Our surgical robotics lab is preparing trials of robot-assisted hysterectomy, in which an assistant now holds and moves the uterus by hand.
We need a uterine manipulator prototype that the surgeon places by hand and our robot arm then takes over.

1. Quantity and cost: ten a year, for our own arm. A middle-priced tool.
2. Reach: at least 70 mm past the mouth of the cervix. It must hold in the cervical canal and let go again, worked from outside the patient.
3. Cup: it surrounds a cervix up to 28 mm across, over at least 15 mm of its length, and is at most 40 mm across outside. Its position is adjustable by at least 20 mm and locks, all from outside.
4. Nothing may come off and stay in the patient.
5. Loads: a 500 g uterus, and 22 N at the tip, pushed back along the tool, sideways, up or down, without lasting bend or slip.
6. Size: at least 140 mm between the cervix and whatever the arm holds, at every setting. At most 600 mm long, 120 mm wide and 500 g.
7. Handover: the arm takes hold without shifting what the surgeon has set. Instrument and arm come apart by hand, without tools, with the power off. Leave 100 mm of length free for a gloved hand, above and beside the tool, between the surgeon's grip and the mounting.
8. Arm: a Ø22 g6 spigot, just under 20 mm long, on a flat face. Its ring groove lies 7 mm from that face, 0.95 mm deep with 45° flanks. A hole for a 3 mm peg, 3 mm high, lies at 16.5 mm radius, 30° clockwise from the top, looking toward the arm. The instrument's axis runs parallel to the spigot's, 30 mm above it.
9. Environment: blood, saline and neutral-pH washing. No rust, and no sharp edges against tissue.
10. Maker: a small prototype workshop, with no money for moulds and one fitter for assembly.

The designer's answer:

## What 22 N does over half a metre

The 500 g uterus weighs 4.9 N, so the 22 N at the tip governs. Reach, hand room and the arm's spigot put the tip 538 mm from the arm's face, where the load becomes 22 × 0.538 = 11.8 Nm. The tool is a long, thin cantilever, and bending decides most sections.

The surgeon sets the instrument before the arm arrives. That calls for two units: a light hand instrument, and an adaptor that stays on the arm and closes round it.

## Choices weighed

| Question | Option | At the brief's limits | Result |
|---|---|---|---|
| Units | One rigid tool | All of it, up to 500 g, hangs from the cervix during setting | Loses |
| | Instrument and adaptor | About 125 g hangs there | Chosen |
| Grip on the instrument | Band round the shaft | Only friction on plastic stops roll | Loses |
| | Two channels crossing at right angles | The cross handle blocks roll and sliding by its form | Chosen |
| Moving the cup | Cup travels on a thread | 20 mm at 5 mm pitch is four turns, inside the patient | Loses |
| | Shaft and cup slide along a rod | Pushed by the handle, outside | Chosen |
| Adaptor | Printed nylon | 77 MPa in the beam, against a strength near 48 | Breaks |
| | Milled aluminium | 77 MPa against 240 yield | Chosen |
| Coupling | Set screws in the groove | Need a key | Loses |
| | Balls driven by a hand lever | A quarter turn | Chosen |

## Rod, shaft and cup

The rod is cone, spine and tail. Turning the tail screws the cone's six-turn ridge into the canal. A Ø20 shoulder stops against the cervix, 80 mm behind the tip.

The probe is Ø5. In plain nylon its root would see 22 × 52 / 12.3 mm³ = 93 MPa and break. A Ø3 spring wire therefore runs inside it. Alone it would carry the root at 432 MPa, and the cone's neck, 80 mm from the tip, at 664 MPa; the nylon there relieves it. Hard 301 wire yields above 1,000 MPa.

The spine is a 12 × 1 aluminium tube. If it took all the bending at the cradle's nose, it would see 22 × 285 / 87.8 mm³ = 71 MPa. With the nylon sleeve round it, the shaft is about six times as stiff as a solid Ø17 nylon bar (41 against 7 N·m²).

The shaft slides 25 mm between the tail's face and the cone's shoulder. An M8 screw in the handle's end locks it. About 0.5 Nm gives some 250 N; with friction of 0.2 on both sides of the spine that holds 100 N, against 22 N.

The cup's bore is Ø17.4, so it cannot pass the Ø20 shoulder. Changing the cup means punching out the tail's pin and drawing the rod, which I accept for safety.

## The clamp over the handle

The cradle is an open Ø22 trough with a cross arm, and the cover closes on it. The halves touch a nominal shaft 0.3 mm apart, so they pinch it before their lugs meet. The handle has 0.3 mm of room above and below and is only keyed; an oversize print then doesn't prise the hinges.

At the gusset's toe the half-round section has about 126 mm³: 22 × 442 / 126 = 77 MPa. The handle's channel cuts through the trough's rims, so a pad 15 mm wide and 7.4 mm deep carries the bending under it, at 55 MPa.

Under an upward load the shaft levers on its rear end and presses the cover's nose with 22 × 357 / 85 = 92 N. That pulls the two wing screws with 92 × 92.5 / 34.5 = 247 N together. At 0.5 Nm each gives about 600 N.

The cover swings 65° on two hinges, to heels that meet the cradle, and wave washers hold it where it is put. The wing screws stay captive in it.

## Locking onto the arm's groove

A fixed socket takes the spigot. Three Ø4 balls stand 0.95 mm into the groove when locked, and clear the spigot by 0.25 mm when released. A sleeve with eccentric ramps drives them. Each ramp ends as a wedge: 0.15 mm of lift over 15° at 13.9 mm radius is 2.4°, which locks itself. I estimate that 40 N on the lever draws the faces together with 500 N; this is to be tested. A sprung ball clicks at locked, at open, and 20° from locked as a second catch.

Three M4 screws hold the socket to the boss. At 2 Nm they give 7.5 kN, and the joint needs about 8 × 11.8 Nm / 20 mm = 4.7 kN to stay shut.

## Pieces

| Piece | Material | Process | What it asks of the shape |
|---|---|---|---|
| Cone, cup, shaft, tail, lock screw | PA12 | Nylon powder printing, dyed, vapour-smoothed | Powder must come out; ±0.25 mm on clamped diameters and tangs |
| Spine | 6061-T6 | Sawn tube, cross-drilled, hard anodised | Stock section |
| Probe core | 301 spring steel | Cut wire | Straight |
| Cradle, cover | 6061-T6 | Milled, hard anodised | Channels open to one side |
| Socket | 316 | Turned, milled | Round, with radial holes |
| Lock sleeve, lever | 420 | Turned or milled, brazed, hardened | Ramps cut while soft |
| Wing studs, hollow hinge pin | 316 | Turned | One chucking |
| Detent spring | 304 | Coiled | Ground ends |

At ten a year, none of these needs a mould. Balls, dowel and lever pin, spring pins, socket screws, shoulder screw, wave washers, wing nuts, O-ring and threaded insert are bought. The tool is passive and has no cables or hoses.

## Assembly and washing

1. Braze lever and pin to the sleeve, and harden them together.
2. Load balls and spring into the socket, slide the sleeve on, and screw the socket to the boss through its bore.
3. Slip the wire into the cone and pin the cone in the spine. Screw the cup on the shaft, pass the rod through, pin the tail, and fit the lock screw.
4. Lay the instrument in the cradle, fit the cover and its hinge pins, and tighten the wing screws.

Both spring pins punch out, so the rod comes apart: spine and wire are washed and kept, and the nylon prints serve one case. The socket screws have no thread locker, so that the coupling opens too; their torque must be checked after each wash.

## Check against the brief

Tying the wire, asked for below, isn't in the model that follows. That, the check that the arm can make the tilt, and proving a sterilising cycle all hold up the tool's release for patients.

- **Reach:** met, 80 mm to the start of the shoulder (at least 70). The ridge's hold in the canal is to be tested.
- **Cup:** met. It is Ø31 inside (at least 28) and Ø36 outside (at most 40), covers 20 mm when fully forward (at least 15), and moves 25 mm (at least 20).
- **Nothing left behind:** missed, and to be tested once the wire is tied. The shoulder keeps the cup, but the cone depends on its spring pin, and the probe on its nylon, since the wire isn't fixed to it. The wire must be anchored in the probe's tip and to the spine, so that it holds both if nylon or pin gives; how is to be worked out, and it may cost a new wire for each case.
- **22 N and 500 g:** met on calculated stress with a shaft of nominal size. With the largest print, clamping and load together may reach an estimated 212 MPa in the clamp, 0.9 of yield; that and slip of the lock screw are to be tested.
- **Distance from cervix to clamp:** met, 161 mm at the worst setting (at least 140).
- **Size:** met, 541 mm with the peg (at most 600), and 107 mm wide (at most 120).
- **Mass:** met on estimates of 400 to 455 g (at most 500); the tool is to be weighed, and the boss lightened if it is over.
- **Handover:** the handle keys the instrument, and clamp and coupling open by hand. The tail has to slip in under the open cover, at a tilt of about 6.5°, so how far the setting shifts during the handover is to be tested. Tipping the instrument would swing the tip of its 397 mm rod by 397 × sin 6.5° = 45 mm, so the arm makes the tilt: it comes in with the cradle's nose 6.5° low, and brings the cradle level round an instrument held still. Whether it can follow that path is to be checked. With the power off it can't, so the coupling is opened instead: the tool must then go just under 20 mm toward the patient to leave the spigot, and whether the tissue allows that is to be tested. If either fails, the clamp must open wide enough to free the instrument without the tilt.
- **Hand room:** met, 112 mm from hinge to boss (at least 100).
- **Arm interface:** met by its sizes. The draw force is to be tested, but even the estimated 500 N × 18.75 mm = 9.4 Nm doesn't keep the faces shut against 11.8 Nm. What the balls and the spigot's fit then carry, and how far the tool tips, must be worked out, or the draw raised.
- **Washing and edges:** metal pieces are washed and kept, nylon ones serve one case, with the insert melted into the shaft. Edges against tissue are rounded or bevelled; so is the start of the cone, which would otherwise stand 0.4 mm proud of the probe as a sharp step. Rust is to be tested, above all on the 420 steel.
- **Volume, workshop and cost:** ten a year without moulds. A middle price isn't shown: the pieces and the one fitter's hours must be costed. Each further case needs a new set of nylon prints, an insert and perhaps a wire.

Weak spots:

- The tip gives an estimated 20 mm under 22 N up or down, about half of it in the adaptor. The open trough buys easy loading at that price. Whether the arm's control can allow for it is a question to the lab, not yet answered; if it can't, the trough must be made deeper.
- The gap between spine and shaft is unsealed and may leak an estimated 1 to 2 litres of abdominal gas a minute. This stays open: a seal must be added there, unless the lab confirms that its gas supply makes up the loss.
- No sterilising cycle has been validated. One that the nylon withstands, and that reaches both the gap between spine and shaft and the blind bore round the wire, must be proven before the tool enters a patient.

design.py (build123d, millimetres) builds the pieces and their assembly, and ends with product, the parts list, where each made piece names the folder of its shop programs. Its other words: bodies: what moves as one, the first standing still; joins: how the copies of a body hold; joints: a tree, each at 0 in the pose drawn; after: joints that move first; holds_by: the pair that keeps a setting, or hand, or load; stops: copies that meet at the end of a range; couples: gears, screws, belts and cables; followers: pushed along until they touch; springs: their two ends; order: each copy with the way it comes from, and how far; show: about six seconds of the product at work; stands: false if it is held, hung or bolted down; mounted: what a wall, door or bench holds; comes_out: pulls right out; pushed: stays until it is moved on; part_of: the larger machine; carries: the load of its use; yearly: how many are made in a year; spec: the ratings, loads, sizes and flows of such a product; turn: leaves its place by turning; lead: screwed in along its way; aside: pushed off its place meanwhile; drives: what moves each axis; tools: tool points with their payload; tolerances: datums, sizes and fits that matter, by piece. Part 1 of 2:

FILE: design.py
"""Uterine manipulator for a surgical robot arm: a printed instrument, its milled clamp adaptor and a steel quick coupling."""

import math

from build123d import *


# Tool frame: origin where shaft and handle cross, +X toward the robot, +Y to the far side; the clamp parts at Z = 0.
INSERTION = 220

# Fits and edges
LEAD_IN, EDGE = 0.5, 0.3
PLAY = 0.3  # on the diameter of seats for printed pieces
PRINT_BAND = 0.25  # each way on the diameters of shaft, handle and tangs, which is what clamp and spine take
SLIP, RUN = 0.05, 0.1  # on the diameter of machined seats: located, and turning
PRESS = 0.02  # on the diameter of a pressed pin
DOWEL_D, DOWEL_L, DOWEL_IN, DOWEL_HOLE_DEPTH = 2.5, 6, 3.5, 4.5  # clocks the coupling on the boss
THREAD_D, THREAD_PITCH = 4, 0.7  # M4, in every tapped hole of the adaptor

# Cone, in one piece with its probe
PROBE_D, PROBE_L, PROBE_END_R = 5, 52, 1.8
CONE_L, CONE_FRONT_D, CONE_REAR_D, CONE_BEVEL_L = 24, 5.8, 8.4, 1  # the bevel leads up from the probe, so that no step meets tissue
RIDGE_D, RIDGE_PITCH, RIDGE_TURNS, RIDGE_START = 2.3, 3.5, 6, 2.2
SHOULDER_D, SHOULDER_X, SHOULDER_L, SHOULDER_RIM = 20, 28, 6, 2  # stops against the cervix; wider than the cup's bore, so the cup can't stay behind
SHOULDER_EDGE_R = 0.8
TANG_D, TANG_L, CROSS_PIN_X = 9.6, 30, 24  # cone and tail each have a tang, which even at its largest is pushed home in the spine by hand, and pinned without adhesive
PIN_WALL = 0.5  # the cross pins are spring pins: they grip spine and tang alike, keep the shoulder seated, and come out with a punch
CORE_D, CORE_HOLE_D, CORE_L, CORE_TO_TIP = 3, 3.2, 104, 6  # spring wire, shut in by the cross pin, takes the probe's bending

# Cup
TIP_TO_RIM, CUP_D, CUP_L, CUP_EDGE_R = 85, 36, 55, 1.2
COLLAR_D, COLLAR_L = 25, 20
CUP_WALL, CUP_DEPTH, CUP_FLOOR_R, RIM_BEVEL = 2.5, 48, 2, 0.8  # the same wall forms a hub round the shaft's nose
CUP_BORE_D, CUP_PITCH = 17.4, 5  # screwed home on the shaft; it comes off, for another size, only once the cone is drawn out
NUT_X, NUT_TURNS, NUT_RIDGE_D = 55, 2, 2.4  # the round right-hand ridge in its bore
GROOVE_R, GROOVE_D, GROOVE_TURNS = 8.8, 3, 8  # its groove in the shaft's nose, 1.2 deep; at 5.7 deg the thread locks itself
SEAL_BORE, SEAL_CORD, GLAND_D, GLAND_W, GLAND_X = 16.5, 2.5, 21, 3.3, 70  # an O-ring brakes the cup and closes its bore

SHAFT_D, TAIL_D, TAIL_L = 17, 16, 50
HANDLE_D, HANDLE_L = 18.5, 107
CUP_TRAVEL = 25  # from the tail's face to the cone's shoulder, the two stops
TAIL_X, TAIL_PIN_X = 10, 5  # the tail's face, and the pin in its tang
SPINE_D, SPINE_WALL, SPINE_PLAY = 12, 1, 0.4  # the tube makes the shaft six times as stiff, and is free to grow in it

# Lock screw: the handle's near end is its knob, and the seam lies under the cover
KNOB_L, KNOB_GAP = 15, 1  # the point reaches the spine while the knob is still clear of the handle
LOCK_D, LOCK_PITCH, LOCK_TURNS, LOCK_THREAD_L = 8, 1.25, 1, 16  # M8; 0.5 N m presses with 250 N, which holds 100 N and 0.6 N m
POINT_D, RELIEF_L = 6.2, 3  # the point, and the thread's relief under the knob
INSERT_D, INSERT_L, INSERT_ROOM = 9, 12, 6  # the hole of a stock M8 heat-set insert, whose knurl isn't drawn
FLUTES, FLUTE_D, FLUTE_DEPTH, FLUTE_L = 12, 3, 0.7, 8

# Clamp
TROUGH_D, CRADLE_NOSE, COVER_NOSE = 22, 62, 75
CROSS_D, CROSS_FAR, COVER_NEAR, CRADLE_NEAR = 23.5, 32.5, -49, -44
GAP = 0.3  # the halves pinch the shaft; their lugs then meet, and take what more the wing screws give
HANDLE_ROOM = 0.3  # over and under the handle, which is only keyed, so that a print at its largest doesn't prise the hinges apart
SHAFT_ROOM, ROOM_X, ROOM_END_R = 0.5, -52, 6  # under the shaft, which lies on the cradle's nose and on its own rear end, and bends between them under the pinch
NOTCH_D, NOTCH_X, NOTCH_END_R = 20, 5, 6  # lets the cover swing over the tail
NEAR_Y, FAR_Y = -28.5, 19.5  # each side has a wing screw and a hinge in line
LUG_FRONT, LUG_H, LUG_HOLE_X = -20.5, 5.1, -17
LUG_W = 7
BRACE_H = 2.5  # ties the far lug to the trough's side, so that the thin wall between them isn't twisted
KEEPER_T, KEEPER_BORE_D = 1.4, 4.3  # the wing screw is screwed through a tapped ledge in the cover's lug, and is then captive
BRIDGE_X, BRIDGE_FLAT, BRIDGE_W, BRIDGE_DEPTH = 20, 9, 15, 17  # carries the trough under the handle's channel

# Hinges
HINGE_X, COVER_SWING = 17.5, 65  # open this far, the cover lets the instrument in and out
EYE_D, PIN_D, RING_BORE = 11, 7, 7.15
NECK_TOP, NECK_TOP_R, NECK_FOOT_R = 5, 3, 1
EYE_GAP = 0.6  # less than the washers' gap: while the hollow pin is pressed in, the far knuckle butts on the ring, which an anvil backs
NEAR_EYE_W, KNUCKLE_W, RING_W = 5, 5.2, 2.5
HEEL_R, HEEL_REACH, HEEL_W, HEEL_ROOT_R = 2, 7.5, 4.2, 1  # under both near knuckles; their tips meet the cradle's cross arm on an arm of 7
HEAD_D, HEAD_H, HEAD_KEY, HEAD_KEY_DEPTH = 9, 4, 3, 2.5
HINGE_D, HINGE_SHOULDER_L, HINGE_THREAD_L = 5, 12, 6.5  # a stock shoulder screw
WASHER_D, WASHER_BORE, WASHER_T, WASHER_GAP = 10, 5.3, 0.5, 0.7  # wave washers, 1 high when free, press on both sides of the near eye and hold the cover where it is put
TUBE_BORE, TUBE_FLANGE_D, TUBE_FLANGE_T, TUBE_EDGE = 5.4, 9, 0.8, 0.2  # the far hinge's hollow pin
TUBE_PRESS = 0.03  # on its diameter, js6 in H7: the press alone keeps it in, also in the washer's heat

HUB_D, HUB_H, WING_T = 6.8, 4.8, 2.5
CROWN_H, PEG_D, PEG_H = 1.6, 2, 1.6
WING = [(2.6, 1.4), (8.8, 7.6), (5.8, 10.6), (2.2, 5.8), (2.2, 1.4)]
WING_TURNS, STUD_D = 7, 3.1  # undone, the stud's waist runs free in the cover's ledge

# Boss and gusset
BOSS_FACE, BOSS_L, BOSS_W, BOSS_DEPTH = 160, 25, 27, 42.5
BOSS_R, BOSS_EDGE_R = 9, 2
POCKET_X, POCKET_W, POCKET_L, POCKET_DEPTH = 143, 9, 21, 30  # from below: it lightens the boss, and the tapped holes open into it
GUSSET_X, GUSSET_DEPTH, GUSSET_T = 93, 36.5, 5
OFFSET = 30  # from the shaft's axis down to the coupling's

# Coupling frame: origin on the boss's face, +Z toward the robot, +X along the locked lever, +Y to the far side.
COUPLING_L, RIM_D, RIM_T = 31, 37.5, 2
KEY_R, KEY_ANGLE, KEY_D, KEY_H = 16.5, 210, 3, 3  # the peg, cut from the solid, that clocks the tool on the host arm
PILOT_D, PILOT_DEPTH = 22, 20  # H7, takes the host arm's grooved g6 spigot
SPIGOT_D, SPIGOT_IN, BARREL_D, BARREL_Z = 20, 4, 27.6, 5.2
WAIST_D, WAIST_Z, WAIST_L = 26, 14, 6.5  # between the two lands on which the sleeve turns
SCREW_L, SCREW_HEAD_D, SCREW_KEY = 20, 7, 3  # ISO 4762; at 2 N m they press the spigot on its seat with 7.5 kN, and 4.7 keep it shut
SCREW_PCD, SCREW_ANGLES = 13, (60, 180, 300)
SCREW_HOLE_D, SCREW_BORE_D, SCREW_BORE_DEPTH = 4.5, 7.5, 4.2

# Lock sleeve, balls and detent
SLEEVE_D, SLEEVE_FACE_Z, SLEEVE_EDGE_R = 33, 3.6, 1.2
SLEEVE_NOSE_D, SLEEVE_CORNER_R = 24, 0.6
SLEEVE_PLAY, END_PLAY, NOSE_PLAY = 0.2, 0.15, 0.3  # the sleeve floats, with more room toward the boss
BALL_D, BALL_HOLE_D, BALL_Z, BALL_ANGLES = 4, 4.1, 24, (0, 120, 240)  # locked, they stand 0.95 into the host's groove and press on its 45 deg flank
BALL_LIFT, SEAT_SPARE = 1.2, 0.05  # released, they clear the spigot by 0.25; with the lever right home they still stay off their seats
RAMP_L, RAMP_END_R = 7.5, 3
TAKE_UP, LEVER_RESERVE = 0.15, 15  # the ramps end as self-locking wedges of 2.4 deg: 40 N on the lever draws the rim onto the host with 500 N
DETENT_D, DETENT_HOLE_D, CLICK_D = 4, 4.1, 2.6  # the ball sinks 0.42 and rests on a 40 deg flank
DETENT_Z, DETENT_ANGLE, DETENT_FLOOR_R, SECOND_CLICK = 8.1, 120, 6, 20  # at the second click the balls still stand 0.7 in the groove
SPRING_D, SPRING_WIRE, SPRING_COILS, SPRING_FREE = 3.8, 0.7, 3, 5.5  # presses with 18 N in a click and 28 N between; free, it leaves the ball sunk past its middle
MOUTH_W, MOUTH_L = 0.8, 1.4  # the sleeve's lead-in pushes the balls home as it goes on

# Lever
LEVER_SWING = 90
FIN = [(18, 6.2, 23, 12), (28, 9.2, 21, 9.2), (38, 13.2, 19, 4)]  # radius, front, rear, thickness
FIN_EDGE_R = 1
RIB_W, RIB_TOP, RIB_FRONT, RIB_REAR, RIB_EDGE_R = 21, 13, 9, 24.5, 1.5
STOP_D, STOP_HOLE_D, STOP_L, STOP_Z, STOP_TIP_R = 2.5, 2.55, 8, 11, 12.5  # the pin locates the lever and ends its swing
TRACK_R, TRACK_END_Z, TRACK_CORNER_R = 12.1, 12.7, 1

# Sizes that follow
CONE_X = -COVER_NOSE - INSERTION
TIP_X = CONE_X - PROBE_L
RIM_X = TIP_X + TIP_TO_RIM
SPINE_X = CONE_X + SHOULDER_X + SHOULDER_L + SHOULDER_RIM
SPINE_L = TAIL_X - SPINE_X
SHAFT_NOSE_X = SPINE_X + CUP_TRAVEL
CROSS_PINS = (CROSS_PIN_X, TAIL_PIN_X - SPINE_X)
KNOB_Y = KNOB_L - HANDLE_L / 2
LOCK_L = -KNOB_Y - SPINE_D / 2
LUG_TOP = GAP / 2 + LUG_H
BRACE_TOP = GAP / 2 + BRACE_H
LUG_HOLES = [(LUG_HOLE_X, NEAR_Y), (LUG_HOLE_X, FAR_Y)]
INNER_KNUCKLE_Y = NEAR_Y + NEAR_EYE_W / 2 + WASHER_GAP
OUTER_KNUCKLE_Y = NEAR_Y - NEAR_EYE_W / 2 - WASHER_GAP - KNUCKLE_W
FAR_KNUCKLE_Y = FAR_Y + RING_W / 2 + EYE_GAP
HEEL_MEETS = math.degrees(math.acos((HINGE_X**2 + HEEL_REACH**2 - (CROSS_D / 2 + HEEL_R) ** 2) / (2 * HINGE_X * HEEL_REACH)))
HEEL_ANGLE = 180 + COVER_SWING + HEEL_MEETS
TUBE_L = RING_W + EYE_GAP + KNUCKLE_W
TAP_DRILL_D = THREAD_D - THREAD_PITCH
WING_LIFT = WING_TURNS * THREAD_PITCH
STUD_THREAD_Z = -KEEPER_T - WING_LIFT
STUD_END_Z = -LUG_H - GAP - WING_LIFT + RUN
RIM_Z = COUPLING_L - RIM_T
FLOOR_Z = COUPLING_L - PILOT_DEPTH
SLEEVE_BORE_R = (BARREL_D + SLEEVE_PLAY) / 2
SLEEVE_NOSE_BORE = SPIGOT_D + 2 * SLEEVE_PLAY
BALL_R = SLEEVE_BORE_R + TAKE_UP - BALL_D / 2
SEAT_R = BALL_R - TAKE_UP - SEAT_SPARE
CLICK_R = math.sqrt(SLEEVE_BORE_R**2 - (CLICK_D / 2) ** 2) - math.sqrt(DETENT_D**2 - CLICK_D**2) / 2
DETENT_LIFT = CLICK_R + DETENT_D / 2 - SLEEVE_BORE_R
SPRING_L = CLICK_R - math.sqrt((DETENT_D / 2) ** 2 - (SPRING_D / 2 - SPRING_WIRE) ** 2) - DETENT_FLOOR_R  # the ball nests in the ground end coil
CLICK_ANGLES = [DETENT_ANGLE - turn for turn in (0, SECOND_CLICK, LEVER_SWING)]
LEVER_R = FIN[-1][0]

FROM_BASE = (Align.CENTER, Align.CENTER, Align.MIN)
FROM_TOP = (Align.CENTER, Align.CENTER, Align.MAX)


def polar(r, angle):
    return r * math.cos(math.radians(angle)), r * math.sin(math.radians(angle))


def across(y):
    """The plane across the tool at y: sketches have the tool's X and Z, and grow toward -Y."""
    return Plane.XZ.offset(-y)


def radial(angle, z, r=0):
    """The plane at radius r from the coupling's axis, facing outward."""
    return Plane(origin=(*polar(r, angle), z), x_dir=(0, 0, 1), z_dir=(*polar(1, angle), 0))


def rod(plane, d, length, at=(0, 0), lead_in=0):
    """A round bar, or the room of a hole, from a plane along its normal."""
    with BuildPart() as bar:
        with BuildSketch(plane):
            with Locations(at):
                Circle(d / 2)
        extrude(amount=length)
        if lead_in:
            chamfer(bar.edges().filter_by(GeomType.CIRCLE), lead_in)
    return bar.part


def turned(outline, axis=Axis.Z):
    """A solid of revolution: (radius, z) about Z, or (x, radius) about X."""
    with BuildPart() as piece:
        with BuildSketch(Plane.XZ):
            Polygon(*outline, align=None)
        revolve(axis=axis)
    return piece.part


def ring_edges(part, radius):
    return part.edges().filter_by(GeomType.CIRCLE).filter_by(lambda e: abs(e.radius - radius) < 1e-3)


def round_thread(d, end, turns):
    """The cup's right-hand thread, of a round section of diameter d: so many turns about X, up to x = end."""
    with BuildPart() as thread:
        with BuildLine() as path:
            Helix(CUP_PITCH, turns * CUP_PITCH, GROOVE_R)
        with BuildSketch(Plane.XZ):
            with Locations((GROOVE_R, 0)):
                Circle(d / 2)
        sweep(path=path.line, is_frenet=True)
    return Plane(origin=(end - turns * CUP_PITCH, 0, 0), x_dir=(0, 0, 1), z_dir=(1, 0, 0)) * thread.part


def make_probe_core():
    with BuildPart() as core:
        Cylinder(CORE_D / 2, CORE_L, align=FROM_BASE)
    return core.part


def make_cone():
    stem, taper = SPINE_X - CONE_X, (CONE_REAR_D - CONE_FRONT_D) / 2 / CONE_L
    end = stem + TANG_L
    with BuildPart() as cone:
        add(turned([(-PROBE_L, 0), (-PROBE_L, PROBE_D / 2), (0, PROBE_D / 2), (CONE_BEVEL_L, CONE_FRONT_D / 2 + taper * CONE_BEVEL_L), (CONE_L, CONE_REAR_D / 2), (SHOULDER_X, CONE_REAR_D / 2),
                    (SHOULDER_X + SHOULDER_L, SHOULDER_D / 2), (stem, SHOULDER_D / 2), (stem, TANG_D / 2),
                    (end - LEAD_IN, TANG_D / 2), (end, TANG_D / 2 - LEAD_IN), (end, 0)], Axis.X))
        fillet(ring_edges(cone, PROBE_D / 2).sort_by(Axis.X)[0], PROBE_END_R)
        fillet(ring_edges(cone, SHOULDER_D / 2), SHOULDER_EDGE_R)
        # Right-hand ridge that screws into the cervical canal; both ends run out into the core
        steps, points = 24, []
        for k in range(RIDGE_TURNS * steps + 1):
            x = RIDGE_START + RIDGE_PITCH * k / steps
            sunk = max(0, 1 - min(k, RIDGE_TURNS * steps - k) / (steps / 6)) ** 2 * RIDGE_D * 0.6
            y, z = polar(CONE_FRONT_D / 2 + taper * x - sunk, 360 * k / steps)
            points.append((x, y, z))
        with BuildLine() as spiral:
            Spline(*points)
        with BuildSketch(Plane(spiral.line @ 0, z_dir=spiral.line % 0)):
            Circle(RIDGE_D / 2)
        sweep(path=spiral.line, is_frenet=True)
        add(rod(Plane.YZ.offset(end), CORE_HOLE_D, CORE_TO_TIP - PROBE_L - end), mode=Mode.SUBTRACT)
        add(rod(across(TANG_D), DOWEL_D, 2 * TANG_D, at=(stem + CROSS_PIN_X, 0)), mode=Mode.SUBTRACT)
    return cone.part


def make_cup():
    bore_d, hub_d, end = CUP_D - 2 * CUP_WALL, CUP_BORE_D + 2 * CUP_WALL, CUP_L + COLLAR_L
    with BuildPart() as cup:
        add(rod(Plane.YZ, CUP_D, CUP_L))
        add(rod(Plane.YZ.offset(CUP_L), COLLAR_D, COLLAR_L))
        fillet([*ring_edges(cup, CUP_D / 2), ring_edges(cup, COLLAR_D / 2).sort_by(Axis.X)[-1]], CUP_EDGE_R)
        add(rod(Plane.YZ, bore_d, CUP_DEPTH), mode=Mode.SUBTRACT)
        add(rod(Plane.YZ.offset(CUP_DEPTH), hub_d, SHAFT_NOSE_X - RIM_X - CUP_DEPTH))
        fillet([ring_edges(cup, d / 2).sort_by(Axis.X)[-1] for d in (bore_d, hub_d)], CUP_FLOOR_R)
        chamfer([ring_edges(cup, d / 2).sort_by(Axis.X)[0] for d in (bore_d, hub_d)], RIM_BEVEL)
        add(rod(Plane.YZ, CUP_BORE_D, end), mode=Mode.SUBTRACT)
        chamfer(ring_edges(cup, CUP_BORE_D / 2), LEAD_IN)
        add(rod(Plane.YZ.offset(GLAND_X - GLAND_W / 2), GLAND_D, GLAND_W), mode=Mode.SUBTRACT)
        add(round_thread(NUT_RIDGE_D, NUT_X + NUT_TURNS * CUP_PITCH, NUT_TURNS))
    return cup.part


def make_shaft():
    length, r = TAIL_X - SHAFT_NOSE_X, (SPINE_D + SPINE_PLAY) / 2
    near_end = KNOB_Y + KNOB_GAP
    with BuildPart() as shaft:
        add(turned([(SHAFT_NOSE_X, 0), (SHAFT_NOSE_X, SHAFT_D / 2 - LEAD_IN), (SHAFT_NOSE_X + LEAD_IN, SHAFT_D / 2), (0, SHAFT_D / 2),
                    (0, TAIL_D / 2), (TAIL_X, TAIL_D / 2), (TAIL_X, 0)], Axis.X))
        # The groove runs out at the nose, and its rear end is the cup's seat
        add(round_thread(GROOVE_D, RIM_X + NUT_X + NUT_TURNS * CUP_PITCH, GROOVE_TURNS), mode=Mode.SUBTRACT)
        add(rod(across(HANDLE_L / 2), HANDLE_D, HANDLE_L / 2 - near_end, lead_in=LEAD_IN))
        # The bore is open at both ends
        add(Pos(SHAFT_NOSE_X, 0, 0) * turned([(0, 0), (0, r + EDGE), (EDGE, r), (length - EDGE, r), (length, r + EDGE), (length, 0)], Axis.X), mode=Mode.SUBTRACT)
        add(rod(across(near_end), INSERT_D, -INSERT_L - INSERT_ROOM), mode=Mode.SUBTRACT)
        add(rod(across(0), POINT_D + SPINE_PLAY, -near_end), mode=Mode.SUBTRACT)
        chamfer(ring_edges(shaft, INSERT_D / 2).sort_by(Axis.Y)[0], EDGE)
    return shaft.part


def make_spine():
    with BuildPart() as spine:
        with BuildSketch(Plane.YZ):
            Circle(SPINE_D / 2)
            Circle(SPINE_D / 2 - SPINE_WALL, mode=Mode.SUBTRACT)
        extrude(amount=SPINE_L)
        for x in CROSS_PINS:
            add(rod(across(SPINE_D), DOWEL_D, 2 * SPINE_D, at=(x, 0)), mode=Mode.SUBTRACT)
    return spine.part


def make_tail():
    with BuildPart() as tail:
        add(rod(Plane.YZ, TAIL_D, TAIL_L - TAIL_X, lead_in=LEAD_IN))
        add(rod(Plane.YZ, TANG_D, -TANG_L))
        chamfer(tail.edges().sort_by(Axis.X)[0], LEAD_IN)
        add(rod(across(TANG_D), DOWEL_D, 2 * TANG_D, at=(TAIL_PIN_X - TAIL_X, 0)), mode=Mode.SUBTRACT)
    return tail.part


def make_lock_screw():
    with BuildPart() as screw:
        add(rod(Plane.XY, HANDLE_D, KNOB_L, lead_in=LEAD_IN))
        add(rod(Plane.XY.offset(-RELIEF_L), LOCK_D, RELIEF_L - LOCK_THREAD_L, lead_in=LOCK_PITCH / 2))
        add(rod(Plane.XY, POINT_D, -LOCK_L))
        chamfer(screw.edges().sort_by(Axis.Z)[0], EDGE)
        with BuildSketch(Plane.XY):
            with PolarLocations((HANDLE_D + FLUTE_D) / 2 - FLUTE_DEPTH, FLUTES, 180 / FLUTES):
                Circle(FLUTE_D / 2)
        extrude(amount=FLUTE_L, mode=Mode.SUBTRACT)
    return screw.part


def clamp_half(side, nose, rear, near):
    """The cross-shaped half shell with its two lugs, before the channels are cut. side: 1 above, -1 below."""
    with BuildPart() as half:
        add(rod(Plane.YZ.offset(-nose), TROUGH_D, nose + rear))
        add(rod(across(CROSS_FAR), CROSS_D, CROSS_FAR - near))
        split(bisect_by=Plane.XY.offset(side * GAP / 2), keep=Keep.TOP if side > 0 else Keep.BOTTOM)
        with BuildSketch(Plane.XY.offset(side * GAP / 2)):
            with Locations((LUG_FRONT, NEAR_Y), (LUG_FRONT, FAR_Y)):
                Rectangle(-LUG_FRONT, LUG_W, align=(Align.MIN, Align.CENTER))
        extrude(amount=side * LUG_H)
        with BuildSketch(Plane.XY.offset(side * GAP / 2)):
            Rectangle(-LUG_FRONT, FAR_Y, align=(Align.MAX, Align.MIN))
        extrude(amount=side * BRACE_H)
    return half.part


def hinge_eye(y, width, bore):
    """An eye of the cradle from y to y + width, on a web from the cross arm."""
    with BuildPart() as eye:
        with BuildSketch(across(y)):
            with Locations((0, -GAP / 2)):
                Rectangle(HINGE_X, (EYE_D - GAP) / 2, align=(Align.MIN, Align.MAX))
            with Locations((HINGE_X, 0)):
                Circle(EYE_D / 2)
                Circle(bore / 2, mode=Mode.SUBTRACT)
        extrude(amount=-width)
    return eye.part


def knuckle(y, width):
    """A knuckle of the cover from y to y + width, on its neck."""
    with BuildPart() as part:
        with BuildSketch(across(y)) as side:
            Circle(CROSS_D / 2)
            with Locations((0, GAP / 2)):
                Rectangle(CROSS_D, CROSS_D, align=(Align.MIN, Align.MIN), mode=Mode.INTERSECT)
                Rectangle(HINGE_X, NECK_TOP - GAP / 2, align=(Align.MIN, Align.MIN))
            with Locations((HINGE_X, 0)):
                Circle(EYE_D / 2)
            fillet(side.vertices().sort_by_distance((CROSS_D / 2, NECK_TOP, 0))[0], NECK_TOP_R)
            fillet(side.vertices().sort_by_distance((CROSS_D / 2, GAP / 2, 0))[0], NECK_FOOT_R)
        extrude(amount=-width)
    return part.part


def heel(y):
    """A heel from y to y + HEEL_W. Its front flank stands back, so that only its round tip meets the cradle."""
    tip = Vector(polar(HEEL_REACH, HEEL_ANGLE))
    rear = HEEL_ANGLE + math.degrees(math.acos((EYE_D / 2 - HEEL_R) / HEEL_REACH))
    with BuildPart() as part:
        with BuildSketch(across(y).shift_origin((HINGE_X, y, 0))) as side:
            Circle(EYE_D / 2)
            Polygon((tip.X - HEEL_R, 0), (tip.X - HEEL_R, tip.Y), tip + Vector(polar(HEEL_R, rear)), polar(EYE_D / 2, rear), align=None)
            with Locations(tip):
                Circle(HEEL_R)
            fillet(side.vertices().sort_by_distance((tip.X - HEEL_R, -EYE_D / 2, 0))[0], HEEL_ROOT_R)
        extrude(amount=-HEEL_W)
    return part.part


def channel(side, plane, d, length, room=0):
    """A seat for a bar of diameter d, with play at its sides and so much room at its crown."""
    return rod(plane, d + PLAY, length, at=(0, side * (room - PLAY / 2)))


def notch():
    """The room over the tail; it runs out, rounded, into the handle's channel."""
    with BuildPart() as room:
        add(rod(Plane.YZ.offset(NOTCH_X - NOTCH_END_R), NOTCH_D, CROSS_D))
        fillet(room.edges().sort_by(Axis.X)[0], NOTCH_END_R)
    return room.part


def shaft_room():
    """The hollow under the shaft, from the handle's channel forward; it runs out, rounded, into the seat at the cradle's nose."""
    with BuildPart() as room:
        add(rod(Plane.YZ, SHAFT_D, ROOM_X - ROOM_END_R, at=(0, -SHAFT_ROOM)))
        fillet(room.edges().sort_by(Axis.X)[0], ROOM_END_R)
    return room.part


def bridge():
    """The pad under the crossing, where the handle's channel cuts through the trough's rims."""
    with BuildPart() as pad:
        with BuildSketch(Plane.XZ):
            Polygon((-BRIDGE_X, -TROUGH_D / 4), (-BRIDGE_X, -SHAFT_D / 2 + 1), (-BRIDGE_FLAT, -BRIDGE_DEPTH), (BRIDGE_FLAT, -BRIDGE_DEPTH),
                    (BRIDGE_X, -SHAFT_D / 2 + 1), (BRIDGE_X, -TROUGH_D / 4), align=None)
        extrude(amount=BRIDGE_W / 2, both=True)
    return pad.part


COUPLING = Plane(origin=(BOSS_FACE, 0, -OFFSET), x_dir=(0, 0, -1), z_dir=(1, 0, 0))


def make_cradle():
    boss_front = BOSS_FACE - BOSS_L
    with BuildPart() as cradle:
        with BuildSketch(Plane.XY.offset(-GAP / 2)) as plan:
            with Locations((BOSS_FACE - BOSS_L / 2, 0)):
                Rectangle(BOSS_L, BOSS_W)
            fillet(plan.vertices().group_by(Axis.X)[0], BOSS_R)
        extrude(amount=GAP / 2 - BOSS_DEPTH)
        outer = cradle.edges().filter_by(Plane.XY).filter_by(lambda e: e.center().X < BOSS_FACE - BOSS_EDGE_R)
        fillet(outer, BOSS_EDGE_R)
        add(clamp_half(-1, CRADLE_NOSE, BOSS_FACE, CRADLE_NEAR))
        add(bridge())
        with BuildSketch(Plane.XZ):
            root = -TROUGH_D / 2 + 1
            Polygon((GUSSET_X, root), (boss_front + 1, -GUSSET_DEPTH), (boss_front + 1, root), align=None)
        extrude(amount=GUSSET_T / 2, both=True)
        add(hinge_eye(NEAR_Y - NEAR_EYE_W / 2, NEAR_EYE_W, HINGE_D + RUN))
        add(hinge_eye(FAR_Y - RING_W / 2, RING_W, RING_BORE))
        # Channels for shaft, tail and handle
        add(channel(-1, Plane.YZ, SHAFT_D, -CRADLE_NOSE), mode=Mode.SUBTRACT)
        add(shaft_room(), mode=Mode.SUBTRACT)
        add(channel(-1, Plane.YZ, TAIL_D, BOSS_FACE), mode=Mode.SUBTRACT)
        add(channel(-1, across(CROSS_FAR), HANDLE_D, CROSS_FAR - CRADLE_NEAR, HANDLE_ROOM), mode=Mode.SUBTRACT)
        with BuildSketch(Plane.XY.offset(-BOSS_DEPTH)):
            with Locations((POCKET_X, 0)):
                SlotOverall(POCKET_L, POCKET_W, rotation=90)
        extrude(amount=POCKET_DEPTH, mode=Mode.SUBTRACT)
        # The lugs are tapped for the wing screws
        for at in LUG_HOLES:
            add(rod(Plane.XY, THREAD_D, -LUG_TOP, at=at), mode=Mode.SUBTRACT)
        # H7 seat of the coupling's spigot, with three tapped holes and one for the clocking dowel
        r = SPIGOT_D / 2
        add(COUPLING * turned([(0, 0), (r + LEAD_IN, 0), (r, -LEAD_IN), (r, -SPIGOT_IN), (0, -SPIGOT_IN)]), mode=Mode.SUBTRACT)
        with BuildSketch(COUPLING):
            with PolarLocations(SCREW_PCD / 2, len(SCREW_ANGLES), SCREW_ANGLES[0]):
                Circle(THREAD_D / 2)
        extrude(amount=POCKET_X - BOSS_FACE, mode=Mode.SUBTRACT)
        add(rod(COUPLING.offset(-SPIGOT_IN), DOWEL_D + RUN, -DOWEL_IN, at=(SCREW_PCD / 2, 0)), mode=Mode.SUBTRACT)
    return cradle.part


def make_cover():
    with BuildPart() as cover:
        add(clamp_half(1, COVER_NOSE, 0, COVER_NEAR))
        add(knuckle(OUTER_KNUCKLE_Y, KNUCKLE_W))
        add(knuckle(INNER_KNUCKLE_Y, KNUCKLE_W))
        add(heel(OUTER_KNUCKLE_Y))
        add(heel(INNER_KNUCKLE_Y + KNUCKLE_W - HEEL_W))
        add(knuckle(FAR_KNUCKLE_Y, KNUCKLE_W))
        for y, d in ((OUTER_KNUCKLE_Y, HINGE_D + RUN), (INNER_KNUCKLE_Y, THREAD_D), (FAR_KNUCKLE_Y, PIN_D)):
            add(rod(across(y), d, -KNUCKLE_W, at=(HINGE_X, 0)), mode=Mode.SUBTRACT)
        add(channel(1, Plane.YZ, SHAFT_D, -COVER_NOSE), mode=Mode.SUBTRACT)
        add(channel(1, across(CROSS_FAR), HANDLE_D, CROSS_FAR - COVER_NEAR, HANDLE_ROOM), mode=Mode.SUBTRACT)
        add(notch(), mode=Mode.SUBTRACT)
        # Each wing screw's thread rises into a counterbore under its lug
        for at in LUG_HOLES:
            add(rod(Plane.XY, THREAD_D, LUG_TOP, at=at), mode=Mode.SUBTRACT)
            add(rod(Plane.XY, KEEPER_BORE_D, LUG_TOP - KEEPER_T, at=at), mode=Mode.SUBTRACT)
    return cover.part


def make_hinge_screw():
    with BuildPart() as screw:
        add(rod(Plane.XY.offset(HINGE_SHOULDER_L), HEAD_D, HEAD_H))
        add(rod(Plane.XY, HINGE_D, HINGE_SHOULDER_L))
        add(rod(Plane.XY, THREAD_D, -HINGE_THREAD_L))
        chamfer([screw.edges().sort_by(Axis.Z)[0], screw.edges().sort_by(Axis.Z)[-1]], LEAD_IN)
        with BuildSketch(Plane.XY.offset(HINGE_SHOULDER_L + HEAD_H)):
            RegularPolygon(HEAD_KEY / 2, 6, major_radius=False)
        extrude(amount=-HEAD_KEY_DEPTH, mode=Mode.SUBTRACT)
    return screw.part


def make_hollow_pin():
    with BuildPart() as pin:
        add(rod(Plane.XY, TUBE_FLANGE_D, -TUBE_FLANGE_T))
        add(rod(Plane.XY, PIN_D + TUBE_PRESS, TUBE_L))
        chamfer(pin.edges().sort_by(Axis.Z)[-1], TUBE_EDGE)
        add(rod(Plane.XY.offset(TUBE_L), TUBE_BORE, -TUBE_L - TUBE_FLANGE_T), mode=Mode.SUBTRACT)
    return pin.part


def make_wing_head():
    with BuildPart() as head:
        Cylinder(HUB_D / 2, HUB_H, align=FROM_BASE)
        with BuildSketch(Plane.XZ):
            Polygon(*WING, align=None)
            mirror(about=Plane.YZ)
        extrude(amount=WING_T / 2, both=True)
        Cylinder(THREAD_D / 2, HUB_H, align=FROM_BASE, mode=Mode.SUBTRACT)
    return head.part


def make_wing_stud():
    r, waist, crown = THREAD_D / 2, STUD_D / 2, HUB_H + CROWN_H
    return turned([(0, STUD_END_Z), (r - EDGE, STUD_END_Z), (r, STUD_END_Z + EDGE), (r, STUD_THREAD_Z), (waist, STUD_THREAD_Z), (waist, 0), (r, 0),
                   (r, crown - r + PEG_D / 2), (PEG_D / 2, crown), (PEG_D / 2, crown + PEG_H), (0, crown + PEG_H)])


def track_outline():
    """The recess in the barrel's shoulder, in which the lever's pin runs from stop to stop."""
    with BuildSketch() as track:
        Circle(RIM_D / 2)
        Circle(TRACK_R, mode=Mode.SUBTRACT)
        for inward in (90 - LEVER_RESERVE, LEVER_SWING - 90):
            with Locations(polar((RIM_D - STOP_D) / 2, inward)):
                Rectangle(RIM_D, RIM_D, rotation=inward, mode=Mode.INTERSECT)
        fillet(track.vertices().sort_by_distance((0, 0, 0))[:2], TRACK_CORNER_R)
    return track.sketch


def make_socket():
    with BuildPart() as socket:
        add(rod(Plane.XY.offset(-SPIGOT_IN), SPIGOT_D - SLIP, SPIGOT_IN + BARREL_Z))
        add(rod(Plane.XY.offset(BARREL_Z), BARREL_D, RIM_Z - BARREL_Z))
        add(rod(Plane.XY.offset(RIM_Z), RIM_D, RIM_T))
        add(rod(Plane.XY.offset(FLOOR_Z), PILOT_D, PILOT_DEPTH), mode=Mode.SUBTRACT)
        chamfer([ring_edges(socket, (SPIGOT_D - SLIP) / 2).sort_by(Axis.Z)[0], ring_edges(socket, BARREL_D / 2).sort_by(Axis.Z)[0],
                 ring_edges(socket, PILOT_D / 2).sort_by(Axis.Z)[-1], *ring_edges(socket, RIM_D / 2)], LEAD_IN)
        add(Pos(0, 0, WAIST_Z) * make_ring(RIM_D, WAIST_D, WAIST_L, FROM_BASE), mode=Mode.SUBTRACT)
        with Locations(Plane.XY.offset(FLOOR_Z)):
            with PolarLocations(SCREW_PCD / 2, len(SCREW_ANGLES), SCREW_ANGLES[0]):
                CounterBoreHole(SCREW_HOLE_D / 2, SCREW_BORE_D / 2, SCREW_BORE_DEPTH, FLOOR_Z + SPIGOT_IN)
        add(rod(Plane.XY.offset(-SPIGOT_IN), DOWEL_D - PRESS, DOWEL_HOLE_DEPTH, at=(SCREW_PCD / 2, 0)), mode=Mode.SUBTRACT)
        add(rod(Plane.XY.offset(COUPLING_L), KEY_D, KEY_H, at=polar(KEY_R, KEY_ANGLE)))
        chamfer(socket.edges().sort_by(Axis.Z)[-1], EDGE)
        extrude(Plane.XY.offset(BARREL_Z) * track_outline(), amount=TRACK_END_Z - BARREL_Z, mode=Mode.SUBTRACT)
        # Ball holes end in a round seat, whose lip keeps the ball out of the bore
        for angle in BALL_ANGLES:
            seat = radial(angle, BALL_Z, SEAT_R)
            add(rod(seat, BALL_HOLE_D, BALL_D), mode=Mode.SUBTRACT)
            with Locations(seat):
                Sphere(BALL_HOLE_D / 2, mode=Mode.SUBTRACT)
        add(rod(radial(DETENT_ANGLE, DETENT_Z, DETENT_FLOOR_R), DETENT_HOLE_D, BARREL_D / 2), mode=Mode.SUBTRACT)
    return socket.part


def ramp_arc():
    """A ramp's eccentric arc, for a ball at angle 0: its centre and radius, and the angles at which it leaves the bore and ends."""
    ball = [Vector(polar(BALL_R + lift, -turn)) for lift, turn in ((-TAKE_UP, -LEVER_RESERVE), (0, 0), (BALL_LIFT, LEVER_SWING))]
    path = Edge.make_three_point_arc(*ball)
    first, last = (math.degrees(math.atan2(p.Y - path.arc_center.Y, p.X - path.arc_center.X)) for p in (ball[0], ball[-1]))
    return path.arc_center, path.radius + BALL_D / 2, first, last


def make_lock_sleeve():
    front, rear, inner = NOSE_PLAY, RIM_Z - END_PLAY, BARREL_Z - END_PLAY
    nose_r, (centre, radius, first, last) = SLEEVE_NOSE_BORE / 2, ramp_arc()
    with BuildPart() as sleeve:
        add(turned([(nose_r, front), (SLEEVE_NOSE_D / 2, front), (SLEEVE_NOSE_D / 2, SLEEVE_FACE_Z), (SLEEVE_D / 2, SLEEVE_FACE_Z), (SLEEVE_D / 2, rear),
                    (SLEEVE_BORE_R + MOUTH_W, rear), (SLEEVE_BORE_R, rear - MOUTH_L), (SLEEVE_BORE_R, inner), (nose_r, inner)]))
        fillet(ring_edges(sleeve, SLEEVE_D / 2).sort_by(Axis.Z)[0], SLEEVE_EDGE_R)
        fillet([ring_edges(sleeve, SLEEVE_BORE_R).sort_by(Axis.Z)[0], ring_edges(sleeve, SLEEVE_NOSE_D / 2).sort_by(Axis.Z)[-1]], SLEEVE_CORNER_R)
        with BuildSketch(mode=Mode.PRIVATE) as ramp:
            with Locations(centre):
                Circle(radius)
            Polygon(centre, centre + polar(RIM_D, last), centre + polar(RIM_D, first + LEVER_RESERVE), align=None, mode=Mode.INTERSECT)
            with Locations(centre + polar(radius - RAMP_END_R, last)):
                Circle(RAMP_END_R)
        with BuildSketch(Plane.XY.offset(rear)):
            for angle in BALL_ANGLES:
                add(ramp.sketch, rotation=angle)
        extrude(amount=-RAMP_L, mode=Mode.SUBTRACT)
        for angle in CLICK_ANGLES:
            add(rod(radial(angle, DETENT_Z), CLICK_D, SLEEVE_D), mode=Mode.SUBTRACT)
        add(rod(radial(0, STOP_Z), STOP_HOLE_D, SLEEVE_D), mode=Mode.SUBTRACT)
    return sleeve.part


def foot_outline():
    """The lever's foot, seen from its tip: a rib stands out on each side of the fin."""
    _, front, _, thickness = FIN[0]
    side = [(thickness / 2, front), (RIB_W / 2, RIB_FRONT), (RIB_W / 2, RIB_REAR)]
    with BuildSketch() as foot:
        Polygon(*side, *((-y, z) for y, z in reversed(side)), align=None)
        fillet(foot.vertices(), FIN_EDGE_R)
    return foot.sketch


def make_lever():
    root = FIN[0][0]
    with BuildPart() as lever:
        extrude(Plane.YZ.offset(root) * foot_outline(), amount=RIB_TOP - root)
        with BuildSketch():
            RectangleRounded(2 * root, RIB_W, RIB_EDGE_R)
        extrude(amount=COUPLING_L, mode=Mode.INTERSECT)
        for r, front, rear, thickness in FIN:
            with BuildSketch(Plane.YZ.offset(r)):
                with Locations((0, (front + rear) / 2)):
                    RectangleRounded(thickness, rear - front, FIN_EDGE_R)
        loft()
        add(rod(Plane.XY, SLEEVE_D, COUPLING_L), mode=Mode.SUBTRACT)  # the saddle that sits on the sleeve
        add(rod(radial(0, STOP_Z), STOP_HOLE_D, STOP_TIP_R + STOP_L), mode=Mode.SUBTRACT)
    return lever.part


def make_detent_spring():
    with BuildPart() as spring:
        Cylinder(SPRING_D / 2, SPRING_L, align=FROM_BASE)
        Cylinder(SPRING_D / 2 - SPRING_WIRE, SPRING_L, align=FROM_BASE, mode=Mode.SUBTRACT)
    return spring.part


def make_ball(d):
    with BuildPart() as ball:
        Sphere(d / 2)
    return ball.part


def make_dowel(d, length):
    return rod(Plane.XY, d, length, lead_in=d / 10)


def make_ring(d, bore, length, align):
    with BuildPart() as ring:
        Cylinder(d / 2, length, align=align)
        Cylinder(bore / 2, length, align=align, mode=Mode.SUBTRACT)
    return ring.part


def make_cross_pin():
    """A spring pin, with both ends dressed flush with the spine, since the shaft slides over them."""
    with BuildPart() as pin:
        add(make_ring(DOWEL_D, DOWEL_D - 2 * PIN_WALL, SPINE_D, FROM_BASE))
        add(rod(Plane.YZ.offset(-DOWEL_D), SPINE_D, 2 * DOWEL_D, at=(0, SPINE_D / 2)), mode=Mode.INTERSECT)
    return pin.part


def make_cup_seal():
    with BuildPart() as seal:
        Torus((SEAL_BORE + SEAL_CORD) / 2, SEAL_CORD / 2)
    return seal.part


def make_cap_screw():
    with BuildPart() as screw:
        Cylinder(SCREW_HEAD_D / 2, THREAD_D, align=FROM_BASE)
        Cylinder(THREAD_D / 2, SCREW_L, align=FROM_TOP)
        chamfer([screw.edges().sort_by(Axis.Z)[0], screw.edges().sort_by(Axis.Z)[-1]], EDGE)
        with BuildSketch(Plane.XY.offset(THREAD_D)):
            RegularPolygon(SCREW_KEY / 2, 6, major_radius=False)
        extrude(amount=-THREAD_D / 2, mode=Mode.SUBTRACT)
    return screw.part


CUP_FOOT = Vector(RIM_X + CUP_EDGE_R, 0, -CUP_D / 2)
LEVER_FOOT = Vector(BOSS_FACE + FIN[-1][1], 0, -OFFSET - LEVER_R)
TILT = math.degrees(math.atan2(CUP_FOOT.Z - LEVER_FOOT.Z, LEVER_FOOT.X - CUP_FOOT.X))
TOOL = Rot(0, -TILT, 0) * Pos(-CUP_FOOT)
LOCK = TOOL * COUPLING.location


def point(frame, *xyz):
    return list((frame * Pos(*xyz)).position)


def way(frame, *xyz):
    return list((frame * Pos(*xyz)).position - frame.position)

if __name__ == "__main__":
    lock_ball, screw, wave_washer = make_ball(BALL_D), make_cap_screw(), make_ring(WASHER_D, WASHER_BORE, WASHER_T, FROM_BASE)
    wing_stud, wing_head, cross_pin = make_wing_stud(), make_wing_head(), make_cross_pin()
    assembly = Compound(children=[
        TOOL * make_cradle(),  # Cradle-1
        LOCK * make_socket(),  # Socket-1
        LOCK * Pos(SCREW_PCD / 2, 0, DOWEL_IN - SPIGOT_IN - DOWEL_L) * make_dowel(DOWEL_D, DOWEL_L),  # Dowel-1
        *[LOCK * Pos(*polar(SCREW_PCD / 2, a), FLOOR_Z - SCREW_BORE_DEPTH) * screw for a in SCREW_ANGLES],  # Socket screw
        *[LOCK * Pos(*polar(BALL_R, a), BALL_Z) * lock_ball for a in BALL_ANGLES],  # Lock ball
        LOCK * radial(DETENT_ANGLE, DETENT_Z, DETENT_FLOOR_R).location * make_detent_spring(),  # Detent spring-1
        LOCK * Pos(*polar(CLICK_R, DETENT_ANGLE), DETENT_Z) * make_ball(DETENT_D),  # Detent ball-1
        LOCK * make_lock_sleeve(),  # Lock sleeve-1
        LOCK * make_lever(),  # Lever-1
        LOCK * radial(0, STOP_Z, STOP_TIP_R).location * make_dowel(STOP_D, STOP_L),  # Lever pin-1
        TOOL * make_shaft(),  # Shaft-1
        TOOL * across(KNOB_Y + KNOB_GAP).location * make_ring(INSERT_D, LOCK_D, INSERT_L, FROM_TOP),  # Insert-1
        TOOL * across(KNOB_Y).location * make_lock_screw(),  # Lock screw-1
        TOOL * Pos(SPINE_X, 0, 0) * make_spine(),  # Spine-1
        TOOL * Pos(TAIL_X, 0, 0) * make_tail(),  # Tail-1
        TOOL * Pos(CONE_X, 0, 0) * make_cone(),  # Cone-1
        TOOL * Pos(TIP_X + CORE_TO_TIP, 0, 0) * Rot(0, 90, 0) * make_probe_core(),  # Probe core-1
        *[TOOL * Pos(SPINE_X + x, SPINE_D / 2, 0) * Rot(90, 0, 0) * cross_pin for x in CROSS_PINS],  # Cross pin
        TOOL * Pos(RIM_X, 0, 0) * make_cup(),  # Cup-1
        TOOL * Pos(RIM_X + GLAND_X, 0, 0) * Rot(0, 90, 0) * make_cup_seal(),  # Cup seal-1
        TOOL * make_cover(),  # Cover-1
        TOOL * Pos(HINGE_X, INNER_KNUCKLE_Y, 0) * Rot(90, 0, 0) * make_hinge_screw(),  # Hinge screw-1
        *[TOOL * Pos(HINGE_X, NEAR_Y + side * (NEAR_EYE_W + WASHER_GAP) / 2 + WASHER_T / 2, 0) * Rot(90, 0, 0) * wave_washer for side in (-1, 1)],  # Wave washer
        TOOL * Pos(HINGE_X, FAR_KNUCKLE_Y + KNUCKLE_W, 0) * Rot(90, 0, 0) * make_hollow_pin(),  # Hollow pin-1
        *[TOOL * Pos(*at, LUG_TOP) * wing_stud for at in LUG_HOLES],  # Wing stud
        *[TOOL * Pos(*at, LUG_TOP) * wing_head for at in LUG_HOLES],  # Wing head
    ])

UNSCREWED, CUP_LOOSE = 360 * WING_TURNS, 360 * CUP_TRAVEL / CUP_PITCH
UNLOCKED, LOCK_OUT = 360 * LOCK_TURNS, 360 * math.ceil(LOCK_THREAD_L / LOCK_PITCH)
HANDLE_CLEAR, DRAWN_OUT = 6.5, 120  # with the cover open, and seen from the adaptor, the instrument is tipped up about its drawn-back tail and drawn forward; in use it is held still, and the arm moves
WING_SCREWS = {1: "near screw", 2: "far screw"}
GREY = "#686c74"


def wing_screws(turn):
    return {f"{name}.turn": turn for name in WING_SCREWS.values()}


def printed(folder, **more):
    # The prints serve one case; the rod comes apart, so that spine and core can be washed and kept
    return {"folder": folder, "material": "PA12", "finish": f"{GREY} plastic", **more}


def milled(folder, **more):
    return {"folder": folder, "material": "aluminium 6061-T6", "finish": f"{GREY} anodised", **more}


def stainless(folder, grade, **more):
    return {"folder": folder, "material": f"stainless steel {grade}", "finish": "polished stainless steel", **more}


def bought(name, grade=316):
    return {"bought": name, "material": f"stainless steel {grade}", "finish": "stainless steel"}


def male(d, pitch, z0, z1):
    return {"male": True, "d": d, "pitch": pitch, "from": [0, 0, z0], "to": [0, 0, z1]}


def female(d, pitch, mouth, end):
    return {"male": False, "d": d, "pitch": pitch, "from": mouth, "to": end}


product = {
    "name": "Uterine manipulator end effector",
    "yearly": 10,
    "part_of": "surgical robot arm",
    "stands": False,
    "mounted": ["Socket-1"],
    "pieces": {
        "Cone": printed("cone"),
        "Cup": printed("cup"),
        "Shaft": printed("shaft"),
        "Tail": printed("tail"),
        "Lock screw": printed("lock_screw", threads=[male(LOCK_D, LOCK_PITCH, -RELIEF_L, -LOCK_THREAD_L)]),
        "Cradle": milled("cradle", threads=[female(THREAD_D, THREAD_PITCH, [*at, -GAP / 2], [*at, -LUG_TOP]) for at in LUG_HOLES]),
        "Cover": milled("cover"),
        "Spine": {"folder": "spine", "material": "aluminium 6061-T6", "finish": f"{GREY} anodised"},
        "Probe core": {"folder": "probe_core", "material": "stainless spring steel 301", "finish": "stainless steel"},
        "Wing stud": stainless("wing_stud", 316, finish=f"{GREY} matt", threads=[male(THREAD_D, THREAD_PITCH, HUB_H, 0), male(THREAD_D, THREAD_PITCH, STUD_END_Z, STUD_THREAD_Z)]),
        "Hollow pin": stainless("hollow_pin", 316),
        "Socket": stainless("socket", 316),
        "Lock sleeve": stainless("lock_sleeve", 420),
        "Lever": stainless("lever", 420),
        "Detent spring": {"folder": "detent_spring", "material": "stainless steel 304", "finish": "stainless steel"},
        "Lock ball": bought(f"BALL {BALL_D}", 420),
        "Detent ball": bought(f"BALL {DETENT_D}", 420),
        "Dowel": bought(f"ISO2338 {DOWEL_D}x{DOWEL_L}"),
        "Lever pin": bought(f"ISO2338 {STOP_D}x{STOP_L}", 420),  # in 420 it is sold as ISO 8734 C1, in the same sizes
        "Socket screw": bought(f"ISO4762 M{THREAD_D}x{SCREW_L}"),
        "Cross pin": bought(f"spring pin ISO 8752 {DOWEL_D}x{SPINE_D}", 304),
        "Hinge screw": {**bought(f"shoulder screw {HINGE_D}x{HINGE_SHOULDER_L} M{THREAD_D}"), "finish": f"{GREY} matt", "grams": 4,
                        "threads": [male(THREAD_D, THREAD_PITCH, 0, -HINGE_THREAD_L)]},
        "Wave washer": bought(f"DIN137 M{HINGE_D}"),
        "Cup seal": {"bought": f"ORING {SEAL_BORE}x{SEAL_CORD}", "material": "silicone"},
        "Insert": {"bought": f"INSERT M{LOCK_D}x{INSERT_L}"},
        "Wing head": {**bought(f"wing nut M{THREAD_D}, square wings"), "finish": f"{GREY} matt", "grams": 2,
                      "threads": [female(THREAD_D, THREAD_PITCH, [0, 0, 0], [0, 0, HUB_H])]},
    },
    "bodies": {
        "adaptor": ["Cradle-1", "Socket-1"],
        "lever": ["Lock sleeve-1", "Lever-1", "Lever pin-1"],
        **{f"ball {n}": [f"Lock ball-{n}"] for n in (1, 2, 3)},
        "detent": ["Detent ball-1"],
        "cover": ["Cover-1", "Hinge screw-1", "Wave washer-1", "Wave washer-2", "Hollow pin-1"],
        **{name: [f"Wing stud-{n}", f"Wing head-{n}"] for n, name in WING_SCREWS.items()},
        "instrument": ["Shaft-1", "Insert-1"],
        "lock screw": ["Lock screw-1"],
        "rod": ["Spine-1", "Cone-1", "Probe core-1", "Tail-1", "Cross pin-1", "Cross pin-2"],
        "cup": ["Cup-1", "Cup seal-1"],
    },
    "joins": [
        ["Insert-1", "Shaft-1", "press"],  # knurled and melted in, not pressed cold
        # Pins in reamed holes
        ["Dowel-1", "Socket-1", "press"],
        ["Hollow pin-1", "Cover-1", "press"],
        # Nickel filler, in the vacuum furnace that then hardens them
        ["Lever-1", "Lock sleeve-1", "braze"],
        ["Lever pin-1", "Lever-1", "braze"],
        ["Lever pin-1", "Lock sleeve-1", "braze"],
        # Spring pins in drilled holes; neither end may stand proud of the spine
        *[[f"Cross pin-{n}", copy, "press"] for n, end in ((1, "Cone-1"), (2, "Tail-1")) for copy in ("Spine-1", end)],
        # Laser-welded round the stud's end, between the wings
        *[[f"Wing stud-{n}", f"Wing head-{n}", "weld"] for n in WING_SCREWS],
    ],
    "tolerances": {
        "Hollow pin": {"features": [{"at": [0, (PIN_D + TUBE_PRESS) / 2, KNUCKLE_W / 2], "size": "js6", "ra": 0.8}]},
        "Shaft": {"features": [{"at": at, "size": [-PRINT_BAND, PRINT_BAND]} for at in ([-CRADLE_NOSE, 0, SHAFT_D / 2], [0, FAR_Y, HANDLE_D / 2])]},
        **{name: {"features": [{"at": [x, 0, TANG_D / 2], "size": [-PRINT_BAND, PRINT_BAND]}]}
           for name, x in (("Cone", SPINE_X - CONE_X + TANG_L / 2), ("Tail", -TANG_L / 2))},
    },
    "joints": [
        # The lever clamps at 0, on the host's spigot; it can go on into its reserve, for tolerance and wear
        {"name": "coupling lever", "type": "hinge", "on": "adaptor", "moves": "lever", "at": point(LOCK, 0, 0, STOP_Z), "axis": way(LOCK, 0, 0, 1),
         "range": [-LEVER_RESERVE, LEVER_SWING], "holds_by": ["Detent ball-1", "Lock sleeve-1"]},
        # The ramps drive the balls in; the host's spigot pushes them out again
        *[{"name": f"ball {n}", "type": "slide", "on": "adaptor", "moves": f"ball {n}", "at": point(LOCK, *polar(BALL_R, a), BALL_Z),
           "axis": way(LOCK, *polar(1, a), 0), "range": [SEAT_R - BALL_R, BALL_LIFT], "holds_by": "load"} for n, a in enumerate(BALL_ANGLES, 1)],
        {"name": "detent", "type": "slide", "on": "adaptor", "moves": "detent", "at": point(LOCK, *polar(CLICK_R, DETENT_ANGLE), DETENT_Z),
         "axis": way(LOCK, *polar(1, DETENT_ANGLE), 0), "range": [-DETENT_LIFT, 0]},
        # Shut, the cover is held by the wing screws; open, by the friction of its hinge
        {"name": "cover", "type": "hinge", "on": "adaptor", "moves": "cover", "at": point(TOOL, HINGE_X, NEAR_Y, 0), "axis": way(TOOL, 0, 1, 0),
         "range": [0, COVER_SWING], "after": wing_screws(UNSCREWED), "holds_by": ["Wave washer-1", "Cradle-1"]},
        # At 0 the halves touch the shaft; under half a turn more clamps it
        *[{"name": name, "type": "turn-slide", "on": "cover", "moves": name, "at": point(TOOL, *LUG_HOLES[n - 1], LUG_TOP), "axis": way(TOOL, 0, 0, 1),
           "range": {"turn": [0, UNSCREWED], "slide": [0, WING_LIFT]}, "holds_by": [f"Wing head-{n}", "Cover-1"]} for n, name in WING_SCREWS.items()],
        {"name": "instrument", "type": "turn-slide", "on": "adaptor", "moves": "instrument", "at": point(TOOL, TAIL_L + CUP_TRAVEL, 0, -TAIL_D / 2),
         "axis": way(TOOL * Rot(0, HANDLE_CLEAR, 0), -1, 0, 0), "about": way(TOOL, 0, 1, 0), "range": {"turn": [0, HANDLE_CLEAR], "slide": [0, DRAWN_OUT]},
         "after": {**wing_screws(UNSCREWED), "cover": COVER_SWING, "instrument.turn": HANDLE_CLEAR}, "comes_out": True, "holds_by": "hand"},
        # The cup is set from outside the patient: the tail screws the cone in, the handle pushes shaft and cup forward along the rod, and its knob locks them
        {"name": "lock screw", "type": "screw", "on": "instrument", "moves": "lock screw", "at": point(TOOL, 0, KNOB_Y, 0), "axis": way(TOOL, 0, -1, 0),
         "pitch": LOCK_PITCH, "range": [0, LOCK_OUT], "after": {**wing_screws(UNSCREWED), "cover": COVER_SWING}, "comes_out": True, "holds_by": ["Lock screw-1", "Spine-1"]},
        {"name": "rod", "type": "turn-slide", "on": "instrument", "moves": "rod", "at": point(TOOL, 0, 0, 0), "axis": way(TOOL, 1, 0, 0),
         "range": {"turn": [0, 360], "slide": [0, CUP_TRAVEL]}, "after": {**wing_screws(UNSCREWED), "cover": COVER_SWING, "lock screw": UNLOCKED},
         "holds_by": ["Lock screw-1", "Spine-1"]},
        # The cup isn't turned in use. Turned loose, it meets the cone's shoulder with its ridge still whole in the groove
        {"name": "cup", "type": "screw", "on": "instrument", "moves": "cup", "at": point(TOOL, RIM_X + NUT_X, 0, 0), "axis": way(TOOL, -1, 0, 0),
         "pitch": CUP_PITCH, "range": [0, CUP_LOOSE], "holds_by": ["Cup seal-1", "Shaft-1"]},
    ],
    "stops": [
        *[{"joint": "coupling lever", "at": at, "between": ["Lever pin-1", "Socket-1"]} for at in (-LEVER_RESERVE, LEVER_SWING)],
        {"joint": "cover", "at": COVER_SWING, "between": ["Cover-1", "Cradle-1"]},
        {"joint": "rod.slide", "at": 0, "between": ["Tail-1", "Shaft-1"]},
        {"joint": "rod.slide", "at": CUP_TRAVEL, "between": ["Cone-1", "Shaft-1"]},
        {"joint": "cup", "at": 0, "between": ["Cup-1", "Shaft-1"]},
        {"joint": "cup", "at": CUP_LOOSE, "between": ["Cup-1", "Cone-1"]},
    ],
    "couples": [{"follows": f"{name}.slide", "drive": f"{name}.turn", "ratio": THREAD_PITCH / 360, "between": ["Cradle-1", f"Wing stud-{n}"]}
                for n, name in WING_SCREWS.items()],
    "followers": [
        *[{"joint": f"ball {n}", "between": [f"Lock ball-{n}", "Lock sleeve-1"], "pushed": True} for n in (1, 2, 3)],
        {"joint": "detent", "between": ["Detent ball-1", "Lock sleeve-1"], "toward": 1},
    ],
    "springs": [{"copy": "Detent spring-1", "from": ["adaptor", point(LOCK, *polar(DETENT_FLOOR_R, DETENT_ANGLE), DETENT_Z)],
                 "to": ["detent", point(LOCK, *polar(DETENT_FLOOR_R + SPRING_L, DETENT_ANGLE), DETENT_Z)]}],
    # The tool is passive: hands work its clamp and coupling, and the host arm inserts, pitches, yaws and rolls it.
    # It has no supply, motor, brake, sensor or cable.
    "drives": [],
    "tools": [{"on": "Cone-1", "at": point(TOOL, CONE_X + CONE_L / 2, 0, 0), "payload_kg": 0.5}],
    "order": [
        {"group": "lever", "steps": [
            {"put": ["Lock sleeve-1"]},
            {"put": ["Lever pin-1"], "from": way(LOCK, 1, 0, 0), "travel": 10},
            {"put": ["Lever-1"], "from": way(LOCK, 1, 0, 0), "travel": 15}]},
        {"group": "coupling", "steps": [
            {"put": ["Socket-1"]},
            {"put": ["Dowel-1"], "from": way(LOCK, 0, 0, -1), "travel": 10},
            *[{"put": [f"Lock ball-{n}"], "from": way(LOCK, *polar(1, a), 0), "travel": 12} for n, a in enumerate(BALL_ANGLES, 1)],
            {"put": ["Detent spring-1"], "from": way(LOCK, *polar(1, DETENT_ANGLE), 0), "travel": 20},
            {"put": ["Detent ball-1"], "from": way(LOCK, *polar(1, DETENT_ANGLE), 0), "travel": 10},
            {"put": ["@lever"], "from": way(LOCK, 0, 0, -1), "travel": 45, "aside": {"Detent ball-1": way(LOCK, *polar(-DETENT_LIFT, DETENT_ANGLE), 0)}}]},
        {"group": "tip", "steps": [
            {"put": ["Cone-1"]},
            {"put": ["Probe core-1"], "from": way(TOOL, 1, 0, 0), "travel": 115},
            {"put": ["Spine-1"], "from": way(TOOL, 1, 0, 0), "travel": 35},
            {"put": ["Cross pin-1"], "from": way(TOOL, 0, -1, 0), "travel": 15}]},
        {"group": "cup", "steps": [
            {"put": ["Cup-1"]},
            {"put": ["Cup seal-1"], "from": way(TOOL, 1, 0, 0), "travel": 10}]},
        {"group": "instrument", "steps": [
            {"put": ["Shaft-1"]},
            {"put": ["Insert-1"], "from": way(TOOL, 0, -1, 0), "travel": 15},
            {"put": ["@cup"], "from": way(TOOL, -1, 0, 0), "travel": 55, "lead": CUP_PITCH, "at": point(TOOL, RIM_X, 0, 0)},
            {"put": ["@tip"], "from": way(TOOL, -1, 0, 0), "travel": 280},
            {"put": ["Tail-1"], "from": way(TOOL, 1, 0, 0), "travel": 35},
            # With the shaft pushed forward, the tail's pin lies in the open
            {"put": ["Cross pin-2"], "from": way(TOOL, 0, -1, 0), "travel": 15,
             "aside": {copy: way(TOOL, -CUP_TRAVEL, 0, 0) for copy in ("Shaft-1", "Insert-1", "Cup-1", "Cup seal-1")}},
            {"put": ["Lock screw-1"], "from": way(TOOL, 0, -1, 0), "travel": 35}]},
        *[{"group": f"wing {n}", "steps": [
            {"put": [f"Wing stud-{n}"]},
            {"put": [f"Wing head-{n}"], "from": way(TOOL, 0, 0, 1), "travel": 10}]} for n in WING_SCREWS],
        {"group": "cover", "steps": [
            {"put": ["Cover-1"]},
            *[{"put": [f"@wing {n}"], "from": way(TOOL, 0, 0, 1), "travel": 15} for n in WING_SCREWS]]},
        {"put": ["Cradle-1"]},
        {"put": ["@coupling"], "from": way(LOCK, 0, 0, 1), "travel": 20},
        {"put": [f"Socket screw-{n}" for n in (1, 2, 3)], "from": way(LOCK, 0, 0, 1), "travel": 50},
        {"put": ["@instrument"], "from": way(TOOL, 0, 0, 1), "travel": 30},
